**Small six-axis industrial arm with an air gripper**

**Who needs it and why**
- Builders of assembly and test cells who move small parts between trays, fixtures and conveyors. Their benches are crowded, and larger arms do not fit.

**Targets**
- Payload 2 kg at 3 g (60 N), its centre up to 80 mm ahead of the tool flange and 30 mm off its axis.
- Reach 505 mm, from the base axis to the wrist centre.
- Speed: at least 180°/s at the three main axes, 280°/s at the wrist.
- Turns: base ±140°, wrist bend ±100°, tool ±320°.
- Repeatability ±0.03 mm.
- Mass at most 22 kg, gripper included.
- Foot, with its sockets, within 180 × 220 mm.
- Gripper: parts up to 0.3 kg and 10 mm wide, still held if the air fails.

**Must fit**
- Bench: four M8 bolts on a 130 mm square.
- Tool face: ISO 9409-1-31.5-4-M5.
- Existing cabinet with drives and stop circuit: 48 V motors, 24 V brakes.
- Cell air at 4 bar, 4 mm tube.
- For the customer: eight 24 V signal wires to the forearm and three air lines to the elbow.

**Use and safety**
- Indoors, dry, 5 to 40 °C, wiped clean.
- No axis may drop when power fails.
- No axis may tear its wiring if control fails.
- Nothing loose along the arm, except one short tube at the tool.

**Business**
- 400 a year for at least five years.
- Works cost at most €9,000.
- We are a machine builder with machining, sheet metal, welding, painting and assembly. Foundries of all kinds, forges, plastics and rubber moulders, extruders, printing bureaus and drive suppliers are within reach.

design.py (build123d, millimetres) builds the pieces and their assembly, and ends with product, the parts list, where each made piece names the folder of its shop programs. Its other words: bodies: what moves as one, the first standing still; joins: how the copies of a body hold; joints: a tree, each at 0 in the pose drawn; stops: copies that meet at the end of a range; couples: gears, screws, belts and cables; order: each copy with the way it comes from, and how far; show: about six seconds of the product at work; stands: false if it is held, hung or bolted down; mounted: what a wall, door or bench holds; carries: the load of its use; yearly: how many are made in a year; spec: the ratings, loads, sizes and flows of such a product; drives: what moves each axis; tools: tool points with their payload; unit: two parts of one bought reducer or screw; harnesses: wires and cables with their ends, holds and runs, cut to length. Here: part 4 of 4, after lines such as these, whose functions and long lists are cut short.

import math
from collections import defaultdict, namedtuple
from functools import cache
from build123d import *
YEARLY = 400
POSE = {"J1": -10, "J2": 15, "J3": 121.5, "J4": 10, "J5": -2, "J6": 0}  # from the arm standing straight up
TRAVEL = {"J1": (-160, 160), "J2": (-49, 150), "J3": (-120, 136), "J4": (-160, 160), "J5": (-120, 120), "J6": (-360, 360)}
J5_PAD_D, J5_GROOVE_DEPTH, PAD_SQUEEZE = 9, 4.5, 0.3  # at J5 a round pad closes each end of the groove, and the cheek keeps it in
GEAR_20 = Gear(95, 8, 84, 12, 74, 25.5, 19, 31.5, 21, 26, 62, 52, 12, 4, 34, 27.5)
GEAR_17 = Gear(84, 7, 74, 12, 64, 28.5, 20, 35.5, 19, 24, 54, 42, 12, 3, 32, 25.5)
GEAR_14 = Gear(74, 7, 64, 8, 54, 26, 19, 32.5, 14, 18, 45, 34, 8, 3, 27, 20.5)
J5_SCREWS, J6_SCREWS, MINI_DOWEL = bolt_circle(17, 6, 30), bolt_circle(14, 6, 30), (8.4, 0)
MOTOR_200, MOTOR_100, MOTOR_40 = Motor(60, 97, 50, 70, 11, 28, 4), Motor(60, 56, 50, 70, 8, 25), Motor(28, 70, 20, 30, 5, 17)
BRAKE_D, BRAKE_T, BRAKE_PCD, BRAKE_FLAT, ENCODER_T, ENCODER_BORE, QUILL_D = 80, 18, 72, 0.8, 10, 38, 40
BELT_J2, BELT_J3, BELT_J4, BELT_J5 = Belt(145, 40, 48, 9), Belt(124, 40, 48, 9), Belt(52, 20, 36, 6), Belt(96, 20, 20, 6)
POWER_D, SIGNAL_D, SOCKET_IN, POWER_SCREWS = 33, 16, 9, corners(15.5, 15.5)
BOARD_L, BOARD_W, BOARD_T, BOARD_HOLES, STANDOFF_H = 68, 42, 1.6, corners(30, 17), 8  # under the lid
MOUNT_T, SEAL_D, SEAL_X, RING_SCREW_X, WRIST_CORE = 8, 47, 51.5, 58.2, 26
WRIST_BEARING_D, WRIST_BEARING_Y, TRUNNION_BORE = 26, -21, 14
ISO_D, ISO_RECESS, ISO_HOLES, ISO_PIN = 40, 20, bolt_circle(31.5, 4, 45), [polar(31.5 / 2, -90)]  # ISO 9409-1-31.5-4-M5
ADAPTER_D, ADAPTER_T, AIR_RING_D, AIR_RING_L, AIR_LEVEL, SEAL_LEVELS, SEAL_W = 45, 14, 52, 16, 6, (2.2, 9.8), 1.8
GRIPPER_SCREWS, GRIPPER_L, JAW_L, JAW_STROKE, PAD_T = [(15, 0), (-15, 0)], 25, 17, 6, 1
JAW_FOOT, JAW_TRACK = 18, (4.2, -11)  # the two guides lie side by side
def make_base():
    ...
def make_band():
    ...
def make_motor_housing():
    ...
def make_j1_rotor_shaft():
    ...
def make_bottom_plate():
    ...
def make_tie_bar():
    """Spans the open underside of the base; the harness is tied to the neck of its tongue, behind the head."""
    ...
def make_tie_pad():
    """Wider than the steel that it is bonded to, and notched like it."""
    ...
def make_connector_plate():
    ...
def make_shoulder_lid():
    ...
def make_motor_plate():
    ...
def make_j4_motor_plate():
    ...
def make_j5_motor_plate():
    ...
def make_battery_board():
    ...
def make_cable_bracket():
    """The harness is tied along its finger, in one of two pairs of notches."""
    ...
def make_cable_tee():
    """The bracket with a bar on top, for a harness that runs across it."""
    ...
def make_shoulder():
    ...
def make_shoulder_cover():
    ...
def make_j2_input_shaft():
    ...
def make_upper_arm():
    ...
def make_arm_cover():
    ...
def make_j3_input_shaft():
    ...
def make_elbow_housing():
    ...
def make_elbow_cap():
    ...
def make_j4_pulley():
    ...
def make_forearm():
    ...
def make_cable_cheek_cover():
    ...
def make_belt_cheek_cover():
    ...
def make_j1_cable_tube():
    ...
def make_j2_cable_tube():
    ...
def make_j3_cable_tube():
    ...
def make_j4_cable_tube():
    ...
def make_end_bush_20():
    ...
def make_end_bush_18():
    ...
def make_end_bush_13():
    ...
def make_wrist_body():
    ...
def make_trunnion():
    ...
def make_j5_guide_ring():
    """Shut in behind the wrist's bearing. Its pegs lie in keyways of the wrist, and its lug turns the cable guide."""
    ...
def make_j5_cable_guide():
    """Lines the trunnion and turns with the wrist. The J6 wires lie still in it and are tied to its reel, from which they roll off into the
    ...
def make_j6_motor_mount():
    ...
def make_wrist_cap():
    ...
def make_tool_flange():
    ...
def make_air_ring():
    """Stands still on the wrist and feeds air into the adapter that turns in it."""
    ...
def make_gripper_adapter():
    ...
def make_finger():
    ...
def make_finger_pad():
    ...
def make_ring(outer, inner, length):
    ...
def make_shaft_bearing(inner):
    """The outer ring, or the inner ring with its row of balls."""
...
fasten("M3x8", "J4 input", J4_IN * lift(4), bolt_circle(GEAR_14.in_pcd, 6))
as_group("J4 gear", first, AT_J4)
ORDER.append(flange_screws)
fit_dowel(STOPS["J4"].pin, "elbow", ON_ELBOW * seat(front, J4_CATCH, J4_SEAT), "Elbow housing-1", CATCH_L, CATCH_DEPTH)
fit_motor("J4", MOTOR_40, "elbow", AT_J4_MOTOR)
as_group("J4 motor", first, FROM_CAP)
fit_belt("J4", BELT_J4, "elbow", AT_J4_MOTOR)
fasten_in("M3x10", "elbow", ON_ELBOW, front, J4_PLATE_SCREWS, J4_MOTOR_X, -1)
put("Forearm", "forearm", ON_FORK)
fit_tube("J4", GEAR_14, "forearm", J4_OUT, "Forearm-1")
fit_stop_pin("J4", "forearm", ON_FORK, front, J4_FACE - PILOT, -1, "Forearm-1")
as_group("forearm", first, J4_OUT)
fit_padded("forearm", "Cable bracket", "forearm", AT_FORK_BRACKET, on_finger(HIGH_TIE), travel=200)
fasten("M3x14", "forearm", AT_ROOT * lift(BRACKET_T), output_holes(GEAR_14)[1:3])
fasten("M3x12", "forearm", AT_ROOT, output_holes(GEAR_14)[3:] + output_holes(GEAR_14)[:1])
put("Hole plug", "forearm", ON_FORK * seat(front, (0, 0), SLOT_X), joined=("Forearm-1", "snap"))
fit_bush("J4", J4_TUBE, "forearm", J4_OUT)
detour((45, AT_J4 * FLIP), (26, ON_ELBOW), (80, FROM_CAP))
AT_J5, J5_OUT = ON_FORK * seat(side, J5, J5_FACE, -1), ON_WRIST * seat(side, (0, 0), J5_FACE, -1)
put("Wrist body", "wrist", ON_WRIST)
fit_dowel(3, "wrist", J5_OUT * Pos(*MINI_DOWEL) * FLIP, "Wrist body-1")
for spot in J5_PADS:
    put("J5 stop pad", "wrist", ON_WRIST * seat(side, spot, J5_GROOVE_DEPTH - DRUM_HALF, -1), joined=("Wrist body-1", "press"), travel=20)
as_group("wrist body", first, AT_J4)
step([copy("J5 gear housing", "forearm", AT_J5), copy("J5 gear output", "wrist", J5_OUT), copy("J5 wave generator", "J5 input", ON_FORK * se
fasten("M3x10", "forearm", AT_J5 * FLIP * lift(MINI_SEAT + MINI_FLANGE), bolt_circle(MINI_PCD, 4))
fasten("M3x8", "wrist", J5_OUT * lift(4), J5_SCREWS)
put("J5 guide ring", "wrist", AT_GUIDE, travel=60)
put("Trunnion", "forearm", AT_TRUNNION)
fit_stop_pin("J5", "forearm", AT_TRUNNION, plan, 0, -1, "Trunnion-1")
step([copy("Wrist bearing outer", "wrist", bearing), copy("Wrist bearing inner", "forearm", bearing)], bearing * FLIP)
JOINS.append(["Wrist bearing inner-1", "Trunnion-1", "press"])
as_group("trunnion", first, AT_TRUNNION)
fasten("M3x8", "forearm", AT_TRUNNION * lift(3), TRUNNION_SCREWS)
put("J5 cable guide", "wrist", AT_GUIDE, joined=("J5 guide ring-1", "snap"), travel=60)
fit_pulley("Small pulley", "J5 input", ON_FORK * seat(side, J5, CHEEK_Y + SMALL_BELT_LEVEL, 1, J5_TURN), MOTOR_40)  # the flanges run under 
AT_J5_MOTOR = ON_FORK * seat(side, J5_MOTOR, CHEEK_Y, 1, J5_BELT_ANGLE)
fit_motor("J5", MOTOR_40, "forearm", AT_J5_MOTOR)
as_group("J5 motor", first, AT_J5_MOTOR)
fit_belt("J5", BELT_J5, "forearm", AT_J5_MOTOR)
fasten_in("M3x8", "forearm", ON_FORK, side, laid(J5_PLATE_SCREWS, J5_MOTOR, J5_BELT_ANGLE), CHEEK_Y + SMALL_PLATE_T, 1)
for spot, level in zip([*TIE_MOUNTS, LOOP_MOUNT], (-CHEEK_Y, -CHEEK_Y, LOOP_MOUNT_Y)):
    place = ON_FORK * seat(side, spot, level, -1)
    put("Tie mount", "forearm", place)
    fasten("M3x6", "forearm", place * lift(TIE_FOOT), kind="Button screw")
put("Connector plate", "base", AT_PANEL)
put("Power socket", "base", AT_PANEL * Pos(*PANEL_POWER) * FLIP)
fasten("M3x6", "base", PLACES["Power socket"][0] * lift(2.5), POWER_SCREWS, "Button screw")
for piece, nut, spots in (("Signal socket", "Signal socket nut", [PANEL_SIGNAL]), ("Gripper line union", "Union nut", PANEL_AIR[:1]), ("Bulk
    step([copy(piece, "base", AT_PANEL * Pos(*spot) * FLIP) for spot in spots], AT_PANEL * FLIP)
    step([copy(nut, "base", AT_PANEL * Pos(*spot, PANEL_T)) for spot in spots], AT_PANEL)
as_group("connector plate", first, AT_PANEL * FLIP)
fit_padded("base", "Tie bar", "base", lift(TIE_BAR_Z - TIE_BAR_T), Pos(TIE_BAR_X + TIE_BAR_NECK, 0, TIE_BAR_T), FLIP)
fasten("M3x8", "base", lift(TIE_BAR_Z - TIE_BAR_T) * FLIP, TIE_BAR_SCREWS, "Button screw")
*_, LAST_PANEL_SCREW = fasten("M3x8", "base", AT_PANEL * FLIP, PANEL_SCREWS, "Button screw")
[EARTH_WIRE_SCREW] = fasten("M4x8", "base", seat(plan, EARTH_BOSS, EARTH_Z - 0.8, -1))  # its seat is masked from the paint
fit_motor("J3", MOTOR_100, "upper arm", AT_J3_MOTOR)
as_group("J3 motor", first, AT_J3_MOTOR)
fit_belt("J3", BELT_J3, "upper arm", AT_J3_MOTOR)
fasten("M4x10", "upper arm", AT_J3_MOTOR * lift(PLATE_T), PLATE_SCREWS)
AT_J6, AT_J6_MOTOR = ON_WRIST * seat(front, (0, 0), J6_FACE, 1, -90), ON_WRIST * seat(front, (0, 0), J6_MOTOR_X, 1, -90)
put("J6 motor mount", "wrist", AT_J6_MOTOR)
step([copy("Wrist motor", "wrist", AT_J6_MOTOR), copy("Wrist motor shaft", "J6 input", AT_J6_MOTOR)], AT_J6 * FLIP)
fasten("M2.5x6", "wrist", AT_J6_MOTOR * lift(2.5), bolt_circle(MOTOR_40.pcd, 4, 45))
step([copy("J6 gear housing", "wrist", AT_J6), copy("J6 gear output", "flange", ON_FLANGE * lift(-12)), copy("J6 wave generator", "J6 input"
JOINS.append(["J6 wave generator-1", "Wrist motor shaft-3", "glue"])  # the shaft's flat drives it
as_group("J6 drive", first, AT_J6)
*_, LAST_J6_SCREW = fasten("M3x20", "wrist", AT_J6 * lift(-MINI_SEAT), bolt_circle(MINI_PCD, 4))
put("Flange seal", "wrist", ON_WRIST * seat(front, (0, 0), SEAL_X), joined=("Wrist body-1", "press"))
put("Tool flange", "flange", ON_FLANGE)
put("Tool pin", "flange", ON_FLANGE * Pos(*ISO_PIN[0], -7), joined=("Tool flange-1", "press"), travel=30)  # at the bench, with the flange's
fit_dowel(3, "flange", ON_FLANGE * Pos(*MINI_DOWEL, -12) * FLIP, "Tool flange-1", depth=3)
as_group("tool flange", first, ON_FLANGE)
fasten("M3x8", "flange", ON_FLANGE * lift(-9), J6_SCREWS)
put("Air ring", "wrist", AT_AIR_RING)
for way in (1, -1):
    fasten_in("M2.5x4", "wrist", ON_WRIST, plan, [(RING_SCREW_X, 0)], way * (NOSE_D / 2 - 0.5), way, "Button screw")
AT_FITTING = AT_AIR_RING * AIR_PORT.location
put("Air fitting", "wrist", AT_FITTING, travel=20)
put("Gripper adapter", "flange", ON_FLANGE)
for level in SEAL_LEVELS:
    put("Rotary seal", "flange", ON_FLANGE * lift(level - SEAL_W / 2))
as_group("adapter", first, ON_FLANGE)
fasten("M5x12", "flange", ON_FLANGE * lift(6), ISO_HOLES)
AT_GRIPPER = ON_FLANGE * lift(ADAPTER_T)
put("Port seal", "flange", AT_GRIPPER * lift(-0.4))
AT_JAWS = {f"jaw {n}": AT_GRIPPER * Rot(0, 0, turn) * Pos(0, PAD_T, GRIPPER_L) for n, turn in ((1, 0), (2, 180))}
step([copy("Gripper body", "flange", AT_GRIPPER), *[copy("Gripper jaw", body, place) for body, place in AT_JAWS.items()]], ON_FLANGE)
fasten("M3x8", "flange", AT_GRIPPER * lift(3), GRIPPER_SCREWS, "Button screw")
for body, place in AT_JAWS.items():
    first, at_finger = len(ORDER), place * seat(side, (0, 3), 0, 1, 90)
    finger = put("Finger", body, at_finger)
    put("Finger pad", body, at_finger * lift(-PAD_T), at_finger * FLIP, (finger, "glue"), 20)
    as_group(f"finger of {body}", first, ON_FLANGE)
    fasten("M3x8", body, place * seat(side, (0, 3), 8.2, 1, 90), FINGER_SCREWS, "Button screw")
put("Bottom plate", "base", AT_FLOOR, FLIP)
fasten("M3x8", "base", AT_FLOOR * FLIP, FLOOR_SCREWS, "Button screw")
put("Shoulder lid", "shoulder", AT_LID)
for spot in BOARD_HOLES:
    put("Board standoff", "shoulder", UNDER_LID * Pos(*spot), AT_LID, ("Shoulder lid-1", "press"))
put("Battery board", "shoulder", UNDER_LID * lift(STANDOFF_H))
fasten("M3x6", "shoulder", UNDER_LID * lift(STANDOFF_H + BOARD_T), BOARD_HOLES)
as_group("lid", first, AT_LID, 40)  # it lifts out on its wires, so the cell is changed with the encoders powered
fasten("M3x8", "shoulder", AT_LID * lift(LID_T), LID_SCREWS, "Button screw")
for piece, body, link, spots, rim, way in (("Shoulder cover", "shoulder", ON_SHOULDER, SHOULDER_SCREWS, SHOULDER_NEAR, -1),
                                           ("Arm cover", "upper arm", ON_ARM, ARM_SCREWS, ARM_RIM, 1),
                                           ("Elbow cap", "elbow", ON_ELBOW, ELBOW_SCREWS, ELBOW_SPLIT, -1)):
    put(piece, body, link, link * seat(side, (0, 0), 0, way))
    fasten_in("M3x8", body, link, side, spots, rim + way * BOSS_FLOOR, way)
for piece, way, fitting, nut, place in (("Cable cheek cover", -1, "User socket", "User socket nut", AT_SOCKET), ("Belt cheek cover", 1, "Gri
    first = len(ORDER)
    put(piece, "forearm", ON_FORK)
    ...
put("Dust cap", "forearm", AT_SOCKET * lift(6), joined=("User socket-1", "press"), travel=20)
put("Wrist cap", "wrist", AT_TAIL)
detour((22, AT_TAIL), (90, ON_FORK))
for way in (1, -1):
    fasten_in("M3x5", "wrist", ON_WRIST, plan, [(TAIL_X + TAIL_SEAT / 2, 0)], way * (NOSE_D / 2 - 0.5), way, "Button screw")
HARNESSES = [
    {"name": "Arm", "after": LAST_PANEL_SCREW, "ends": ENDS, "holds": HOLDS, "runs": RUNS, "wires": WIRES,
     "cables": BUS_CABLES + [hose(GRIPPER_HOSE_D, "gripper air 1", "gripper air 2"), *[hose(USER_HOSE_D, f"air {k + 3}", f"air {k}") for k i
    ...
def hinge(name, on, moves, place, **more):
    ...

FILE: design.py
def reach_to(**angles):
    return {axis: angle - POSE[axis] for axis, angle in angles.items()}


LINKS = ["base", "shoulder", "upper arm", "elbow", "forearm", "wrist", "flange"]
AXES = {"J1": AT_J1 * lift(10), "J2": AT_J2 * lift(10), "J3": AT_J3 * lift(10) * FLIP, "J4": AT_J4 * lift(10), "J5": AT_J5 * lift(-5) * FLIP, "J6": AT_J6 * lift(-5)}
MOTOR_AXES = {"J2": AT_J2_MOTOR * FLIP, "J3": AT_J3_MOTOR, "J4": AT_J4_MOTOR, "J5": AT_J5_MOTOR}
REDUCERS = {"J1": (100, "Gear 20 input-1", "Gear 20 output-1"), "J2": (100, "Gear 20 input-2", "Gear 20 output-2"), "J3": (100, "Gear 17 input-1", "Gear 17 output-1"),
            "J4": (50, "Gear 14 input-1", "Gear 14 output-1"), "J5": (100, "J5 wave generator-1", "J5 gear output-1"), "J6": (100, "J6 wave generator-1", "J6 gear output-1")}
PULLEYS = {"J2": ["J2 motor pulley-1", "J2 input shaft-1"], "J3": ["J3 motor pulley-1", "J3 input shaft-1"], "J4": ["Small pulley-1", "J4 pulley-1"], "J5": ["Plain pulley-1", "Small pulley-2"]}
DRIVES = [("J1", "J1 stator-1", "J1 rotor-1", 40, 82, 270), ("J2", "J2 motor-1", "J2 motor shaft-1", 40, 82, 203), ("J3", "J3 motor-1", "J3 motor shaft-1", 24, 54, 270),
          ("J4", "Wrist motor-1", "Wrist motor shaft-1", 5.4, 17, 324), ("J5", "Wrist motor-2", "Wrist motor shaft-2", 5, 11, 324), ("J6", "Wrist motor-3", "Wrist motor shaft-3", 4, 10, 324)]  # J6: the gear's 5 and 11 N m, less 1 for its seals
JAWS_OPEN, JAWS_SHUT = dict.fromkeys(AT_JAWS, JAW_STROKE), dict.fromkeys(AT_JAWS, 0)

product = {
    "name": "Six-axis industrial arm with air gripper",
    "yearly": YEARLY,

    "pieces": PIECES,
    "bodies": BODIES,
    "joins": JOINS,
    "joints": [
        *[hinge(axis, on, moves, place, range=[end - POSE[axis] for end in TRAVEL[axis]]) for (axis, place), on, moves in zip(AXES.items(), LINKS, LINKS[1:])],
        *[hinge(f"{axis} input", on, f"{axis} input", place) for (axis, place), on in zip(AXES.items(), LINKS)],
        *[hinge(f"{axis} motor", on, f"{axis} motor shaft", place) for (axis, place), on in zip(MOTOR_AXES.items(), LINKS[1:])],
        *[{"name": body, "type": "slide", "on": "flange", "moves": body, "at": point(place, JAW_TRACK[0], 0, -5), "axis": heading(place, 0, 1, 0), "range": [0, JAW_STROKE]} for body, place in AT_JAWS.items()],
    ],
    "couples": [
        # the motor turns the input and the input the joint; here each follows what it drives
        *[{"follows": f"{axis} input", "drive": axis, "ratio": -ratio, "between": pair, "unit": True} for axis, (ratio, *pair) in REDUCERS.items()],
        *[{"follows": f"{axis} motor", "drive": f"{axis} input", "between": pair, "belt": f"{axis} belt-1"} for axis, pair in PULLEYS.items()],
        {"follows": "jaw 2", "drive": "jaw 1", "ratio": 1, "between": ["Gripper jaw-2", "Gripper jaw-1"], "unit": True},
    ],
    "stops": [{"joint": f"jaw {n}", "at": end, "between": [f"Gripper jaw-{n}", "Gripper body-1"]} for n in (1, 2) for end in (0, JAW_STROKE)],
    "drives": [*[{"joint": axis, "by": [fixed, moving], "rated": rated, "peak": peak, "speed": speed, "brake": True} for axis, fixed, moving, rated, peak, speed in DRIVES],
               {"joint": "jaw 1", "by": ["Gripper body-1", "Gripper jaw-1"], "rated": 36, "peak": 36, "speed": 100}],  # 18 N on each of the two coupled jaws
    "tools": [{"on": "Tool flange-1", "at": point(ON_FLANGE, 0, 0, 95), "payload_kg": 2}],  # the arm's rating; this small gripper's pads hold 2 x 0.6 x 18 = 22 N, and a 0.3 kg part at 3 g asks 9
    "harnesses": HARNESSES,
    "order": ORDER,
    "show": [
        {"move": {**reach_to(J1=-50, J2=35, J3=105, J4=0, J5=40, J6=0), **JAWS_OPEN}, "seconds": 1},
        {"move": reach_to(J2=55, J3=92, J5=33), "seconds": 0.5},
        {"move": JAWS_SHUT, "seconds": 0.3},
        {"move": reach_to(J1=10, J2=5, J3=80, J4=90, J5=-50, J6=180), "seconds": 1.2},
        {"move": reach_to(J1=115, J2=55, J3=92, J4=0, J5=33, J6=90), "seconds": 1.4},
        {"move": JAWS_OPEN, "seconds": 0.3},
        {"move": {**reach_to(**POSE), **JAWS_SHUT}, "seconds": 1.3},
    ],
    "carries": [{"on": ["Tool flange-1"], "newtons": 20}],
    "stands": False,
    "mounted": ["Base-1"],
    "spec": {"grams": 19200, "volts": 48, "mates": [["Tool flange-1", "PCD 31.5"], ["Base-1", "holes 130"]],
             "loads": [{"on": "Tool flange-1", "newtons": 60, "way": [0, 0, -1], "at": point(ON_FLANGE)}],  # the payload at 3 g
             "flows": [{"of": "air", "bar": 4, "in": point(AT_FITTING, z=8), "out": point(AT_GRIPPER, z=3), "bore": 1}]},
}

if __name__ == "__main__":

    def placed(name, piece):
        return [place * piece for place in PLACES[name]]

    assembly = Compound(children=[
        *placed("Base", make_base()),  # Base
        *placed("Band", make_band()),  # Band
        *placed("J1 rotor shaft", make_j1_rotor_shaft()),  # J1 rotor shaft
        *placed("Motor housing", make_motor_housing()),  # Motor housing
        *placed("Shoulder", make_shoulder()),  # Shoulder
        *placed("J1 cable tube", make_j1_cable_tube()),  # J1 cable tube
        *placed("J2 input shaft", make_j2_input_shaft()),  # J2 input shaft
        *placed("Motor plate", make_motor_plate()),  # Motor plate
        *placed("Cable bracket", make_cable_bracket()),  # Cable bracket
        *placed("Upper arm", make_upper_arm()),  # Upper arm
        *placed("J2 cable tube", make_j2_cable_tube()),  # J2 cable tube
        *placed("Cable tee", make_cable_tee()),  # Cable tee
        *placed("J3 input shaft", make_j3_input_shaft()),  # J3 input shaft
        *placed("Elbow housing", make_elbow_housing()),  # Elbow housing
        *placed("J3 cable tube", make_j3_cable_tube()),  # J3 cable tube
        *placed("J4 pulley", make_j4_pulley()),  # J4 pulley
        *placed("J4 motor plate", make_j4_motor_plate()),  # J4 motor plate
        *placed("Forearm", make_forearm()),  # Forearm
        *placed("J4 cable tube", make_j4_cable_tube()),  # J4 cable tube
        *placed("Wrist body", make_wrist_body()),  # Wrist body
        *placed("Trunnion", make_trunnion()),  # Trunnion
        *placed("J5 motor plate", make_j5_motor_plate()),  # J5 motor plate
        *placed("J6 motor mount", make_j6_motor_mount()),  # J6 motor mount
        *placed("Tool flange", make_tool_flange()),  # Tool flange
        *placed("Air ring", make_air_ring()),  # Air ring
        *placed("Gripper adapter", make_gripper_adapter()),  # Gripper adapter
        *placed("Finger", make_finger()),  # Finger
        *placed("Connector plate", make_connector_plate()),  # Connector plate
        *placed("Bottom plate", make_bottom_plate()),  # Bottom plate
        *placed("Shoulder lid", make_shoulder_lid()),  # Shoulder lid
        *placed("Battery board", make_battery_board()),  # Battery board
        *placed("Shoulder cover", make_shoulder_cover()),  # Shoulder cover
        *placed("Arm cover", make_arm_cover()),  # Arm cover
        *placed("Elbow cap", make_elbow_cap()),  # Elbow cap
        *placed("Cable cheek cover", make_cable_cheek_cover()),  # Cable cheek cover
        *placed("Belt cheek cover", make_belt_cheek_cover()),  # Belt cheek cover
        *placed("Wrist cap", make_wrist_cap()),  # Wrist cap
        *placed("Tie bar", make_tie_bar()),  # Tie bar
        *placed("Finger pad", make_finger_pad()),  # Finger pad
        *placed("Tie pad", make_tie_pad()),  # Tie pad
        *placed("End bush 20", make_end_bush_20()),  # End bush 20
        *placed("End bush 18", make_end_bush_18()),  # End bush 18
        *placed("End bush 13", make_end_bush_13()),  # End bush 13
        *placed("J5 guide ring", make_j5_guide_ring()),  # J5 guide ring
        *placed("J5 cable guide", make_j5_cable_guide()),  # J5 cable guide
        *placed("Dowel 3x8", make_dowel(3, 8)),  # Dowel 3x8
        *placed("Dowel 4x10", make_dowel(4, 10)),  # Dowel 4x10
        *placed("Dowel 5x16", make_dowel(5, 16)),  # Dowel 5x16
        *placed("Dowel 5x30", make_dowel(5, 30)),  # Dowel 5x30
        *placed("Dowel 6x14", make_dowel(6, 14)),  # Dowel 6x14
        *placed("Dowel 8x24", make_dowel(8, 24)),  # Dowel 8x24
        *placed("Dowel 10x35", make_dowel(10, 35)),  # Dowel 10x35
        *placed("Dowel 12x45", make_dowel(12, 45)),  # Dowel 12x45
        *placed("J1 stop pad", make_stop_pad("J1")),  # J1 stop pad
        *placed("J2 stop pad", make_stop_pad("J2")),  # J2 stop pad
        *placed("J3 stop pad", make_stop_pad("J3")),  # J3 stop pad
        *placed("J4 stop pad", make_stop_pad("J4")),  # J4 stop pad
        *placed("J5 stop pad", make_ring(J5_PAD_D, 0, J5_GROOVE_DEPTH)),  # J5 stop pad
        *placed("Lead bush", make_lead_bush()),  # Lead bush
        *placed("Key", make_key(MOTOR_200)),  # Key
        *placed("Dust cap", make_dust_cap()),  # Dust cap
        *placed("Gear 20 housing", make_gear_housing(GEAR_20)),  # Gear 20 housing
        *placed("Gear 20 output", make_gear_output(GEAR_20)),  # Gear 20 output
        *placed("Gear 20 input", make_gear_input(GEAR_20)),  # Gear 20 input
        *placed("J1 rotor", make_rotor()),  # J1 rotor
        *placed("J1 stator", make_stator()),  # J1 stator
        *placed("Shaft bearing outer", make_shaft_bearing(inner=False)),  # Shaft bearing outer
        *placed("Shaft bearing inner", make_shaft_bearing(inner=True)),  # Shaft bearing inner
        *placed("Brake", make_hollow_case(BRAKE_T, BRAKE_SOCKETS)),  # Brake
        *placed("Brake disc", make_hollow_disc(BRAKE_T - 1, QUILL_D, BRAKE_FLAT)),  # Brake disc
        *placed("J1 encoder", make_hollow_case(ENCODER_T, ENCODER_SOCKETS)),  # J1 encoder
        *placed("J1 encoder disc", make_hollow_disc(HUB_SCREW_Z + 2.5, ENCODER_BORE)),  # J1 encoder disc
        *placed("J2 motor", make_servo_case(MOTOR_200)),  # J2 motor
        *placed("J2 motor shaft", make_servo_shaft(MOTOR_200)),  # J2 motor shaft
        *placed("J2 motor pulley", make_pulley(BELT_J2, MOTOR_200)),  # J2 motor pulley
        *placed("J2 belt", make_belt(BELT_J2)),  # J2 belt
        *placed("Gear 17 housing", make_gear_housing(GEAR_17)),  # Gear 17 housing
        *placed("Gear 17 output", make_gear_output(GEAR_17)),  # Gear 17 output
        *placed("Gear 17 input", make_gear_input(GEAR_17)),  # Gear 17 input
        *placed("J3 motor", make_servo_case(MOTOR_100)),  # J3 motor

        *placed("J3 motor shaft", make_servo_shaft(MOTOR_100)),  # J3 motor shaft
        *placed("J3 motor pulley", make_pulley(BELT_J3, MOTOR_100)),  # J3 motor pulley
        *placed("J3 belt", make_belt(BELT_J3)),  # J3 belt
        *placed("Bulkhead union", make_bulkhead_union(USER_HOSE_D)),  # Bulkhead union
        *placed("Gripper line union", make_bulkhead_union(GRIPPER_HOSE_D)),  # Gripper line union
        *placed("Gear 14 housing", make_gear_housing(GEAR_14)),  # Gear 14 housing
        *placed("Gear 14 output", make_gear_output(GEAR_14)),  # Gear 14 output
        *placed("Gear 14 input", make_gear_input(GEAR_14)),  # Gear 14 input
        *placed("Wrist motor", make_small_servo_case(MOTOR_40)),  # Wrist motor
        *placed("Wrist motor shaft", make_servo_shaft(MOTOR_40)),  # Wrist motor shaft
        *placed("Small pulley", make_pulley(BELT_J5, MOTOR_40)),  # Small pulley
        *placed("Plain pulley", make_pulley(BELT_J5, MOTOR_40, flanged=False)),  # Plain pulley
        *placed("J4 belt", make_belt(BELT_J4)),  # J4 belt
        *placed("Hole plug", make_hole_plug()),  # Hole plug
        *placed("J5 gear housing", make_mini_gear_housing()),  # J5 gear housing
        *placed("J5 gear output", make_mini_gear_output(J5_SCREWS)),  # J5 gear output
        *placed("J5 wave generator", make_wave_generator(shaft=True)),  # J5 wave generator
        *placed("Wrist bearing outer", make_ring(WRIST_BEARING_D, 20.1, 5)),  # Wrist bearing outer
        *placed("Wrist bearing inner", make_ring(19.9, 17, 5)),  # Wrist bearing inner
        *placed("J5 belt", make_belt(BELT_J5)),  # J5 belt
        *placed("Tie mount", make_tie_mount()),  # Tie mount
        *placed("J6 gear housing", make_mini_gear_housing()),  # J6 gear housing
        *placed("J6 gear output", make_mini_gear_output(J6_SCREWS)),  # J6 gear output
        *placed("J6 wave generator", make_wave_generator(shaft=False)),  # J6 wave generator
        *placed("Flange seal", make_ring(SEAL_D + 0.2, ISO_D - 0.4, 4)),  # Flange seal
        *placed("Tool pin", make_dowel(5, 12)),  # Tool pin
        *placed("Air fitting", make_air_fitting()),  # Air fitting
        *placed("Rotary seal", make_ring(45.5, 42.5, SEAL_W)),  # Rotary seal
        *placed("Port seal", make_o_ring(3, 1)),  # Port seal
        *placed("Gripper body", make_gripper_body()),  # Gripper body
        *placed("Gripper jaw", make_gripper_jaw()),  # Gripper jaw
        *placed("Power socket", make_round_socket(POWER_D, 38, SOCKET_IN, 16, [(0, 1), (8.4, 6), (16.8, 12), (25.2, 18)], keys=2, screws=POWER_SCREWS)),  # Power socket
        *placed("Signal socket", make_round_socket(SIGNAL_D, 20, SOCKET_IN, 16, [(3.5, 4), (9, 10)], keys=3)),  # Signal socket
        *placed("Signal socket nut", make_nut(SIGNAL_D, 19)),  # Signal socket nut
        *placed("Union nut", make_nut(9, 11)),  # Union nut
        *placed("Board standoff", make_ring(4.2, 3, STANDOFF_H)),  # Board standoff
        *placed("User socket", make_round_socket(14, 20, 7, 6, [(0, 1), (7, 8)], behind=USER_SOCKETS)),  # User socket
        *placed("User socket nut", make_nut(14, 17)),  # User socket nut
        *placed("Button screw M2.5x4", make_button_screw(2.5, 4)),  # Button screw M2.5x4
        *placed("Button screw M3x5", make_button_screw(3, 5)),  # Button screw M3x5
        *placed("Button screw M3x6", make_button_screw(3, 6)),  # Button screw M3x6
        *placed("Button screw M3x8", make_button_screw(3, 8)),  # Button screw M3x8
        *placed("Button screw M4x6", make_button_screw(4, 6)),  # Button screw M4x6
        *placed("Button screw M5x6", make_button_screw(5, 6)),  # Button screw M5x6
        *placed("Screw M2.5x6", make_cap_screw(2.5, 6)),  # Screw M2.5x6
        *placed("Screw M3x10", make_cap_screw(3, 10)),  # Screw M3x10
        *placed("Screw M3x12", make_cap_screw(3, 12)),  # Screw M3x12
        *placed("Screw M3x14", make_cap_screw(3, 14)),  # Screw M3x14
        *placed("Screw M3x20", make_cap_screw(3, 20)),  # Screw M3x20
        *placed("Screw M3x25", make_cap_screw(3, 25)),  # Screw M3x25
        *placed("Screw M3x35", make_cap_screw(3, 35)),  # Screw M3x35
        *placed("Screw M3x5", make_cap_screw(3, 5)),  # Screw M3x5
        *placed("Screw M3x6", make_cap_screw(3, 6)),  # Screw M3x6
        *placed("Screw M3x8", make_cap_screw(3, 8)),  # Screw M3x8
        *placed("Screw M4x10", make_cap_screw(4, 10)),  # Screw M4x10
        *placed("Screw M4x16", make_cap_screw(4, 16)),  # Screw M4x16
        *placed("Screw M4x8", make_cap_screw(4, 8)),  # Screw M4x8
        *placed("Screw M5x12", make_cap_screw(5, 12)),  # Screw M5x12
        *placed("Screw M6x25", make_cap_screw(6, 25)),  # Screw M6x25
        *placed("Set screw M3x4", make_set_screw(3, 4)),  # Set screw M3x4
        *placed("Set screw M3x5", make_set_screw(3, 5)),  # Set screw M3x5
        *placed("Set screw M4x8", make_set_screw(4, 8)),  # Set screw M4x8
        *placed("Set screw M8x8", make_set_screw(8, 8)),  # Set screw M8x8
    ])
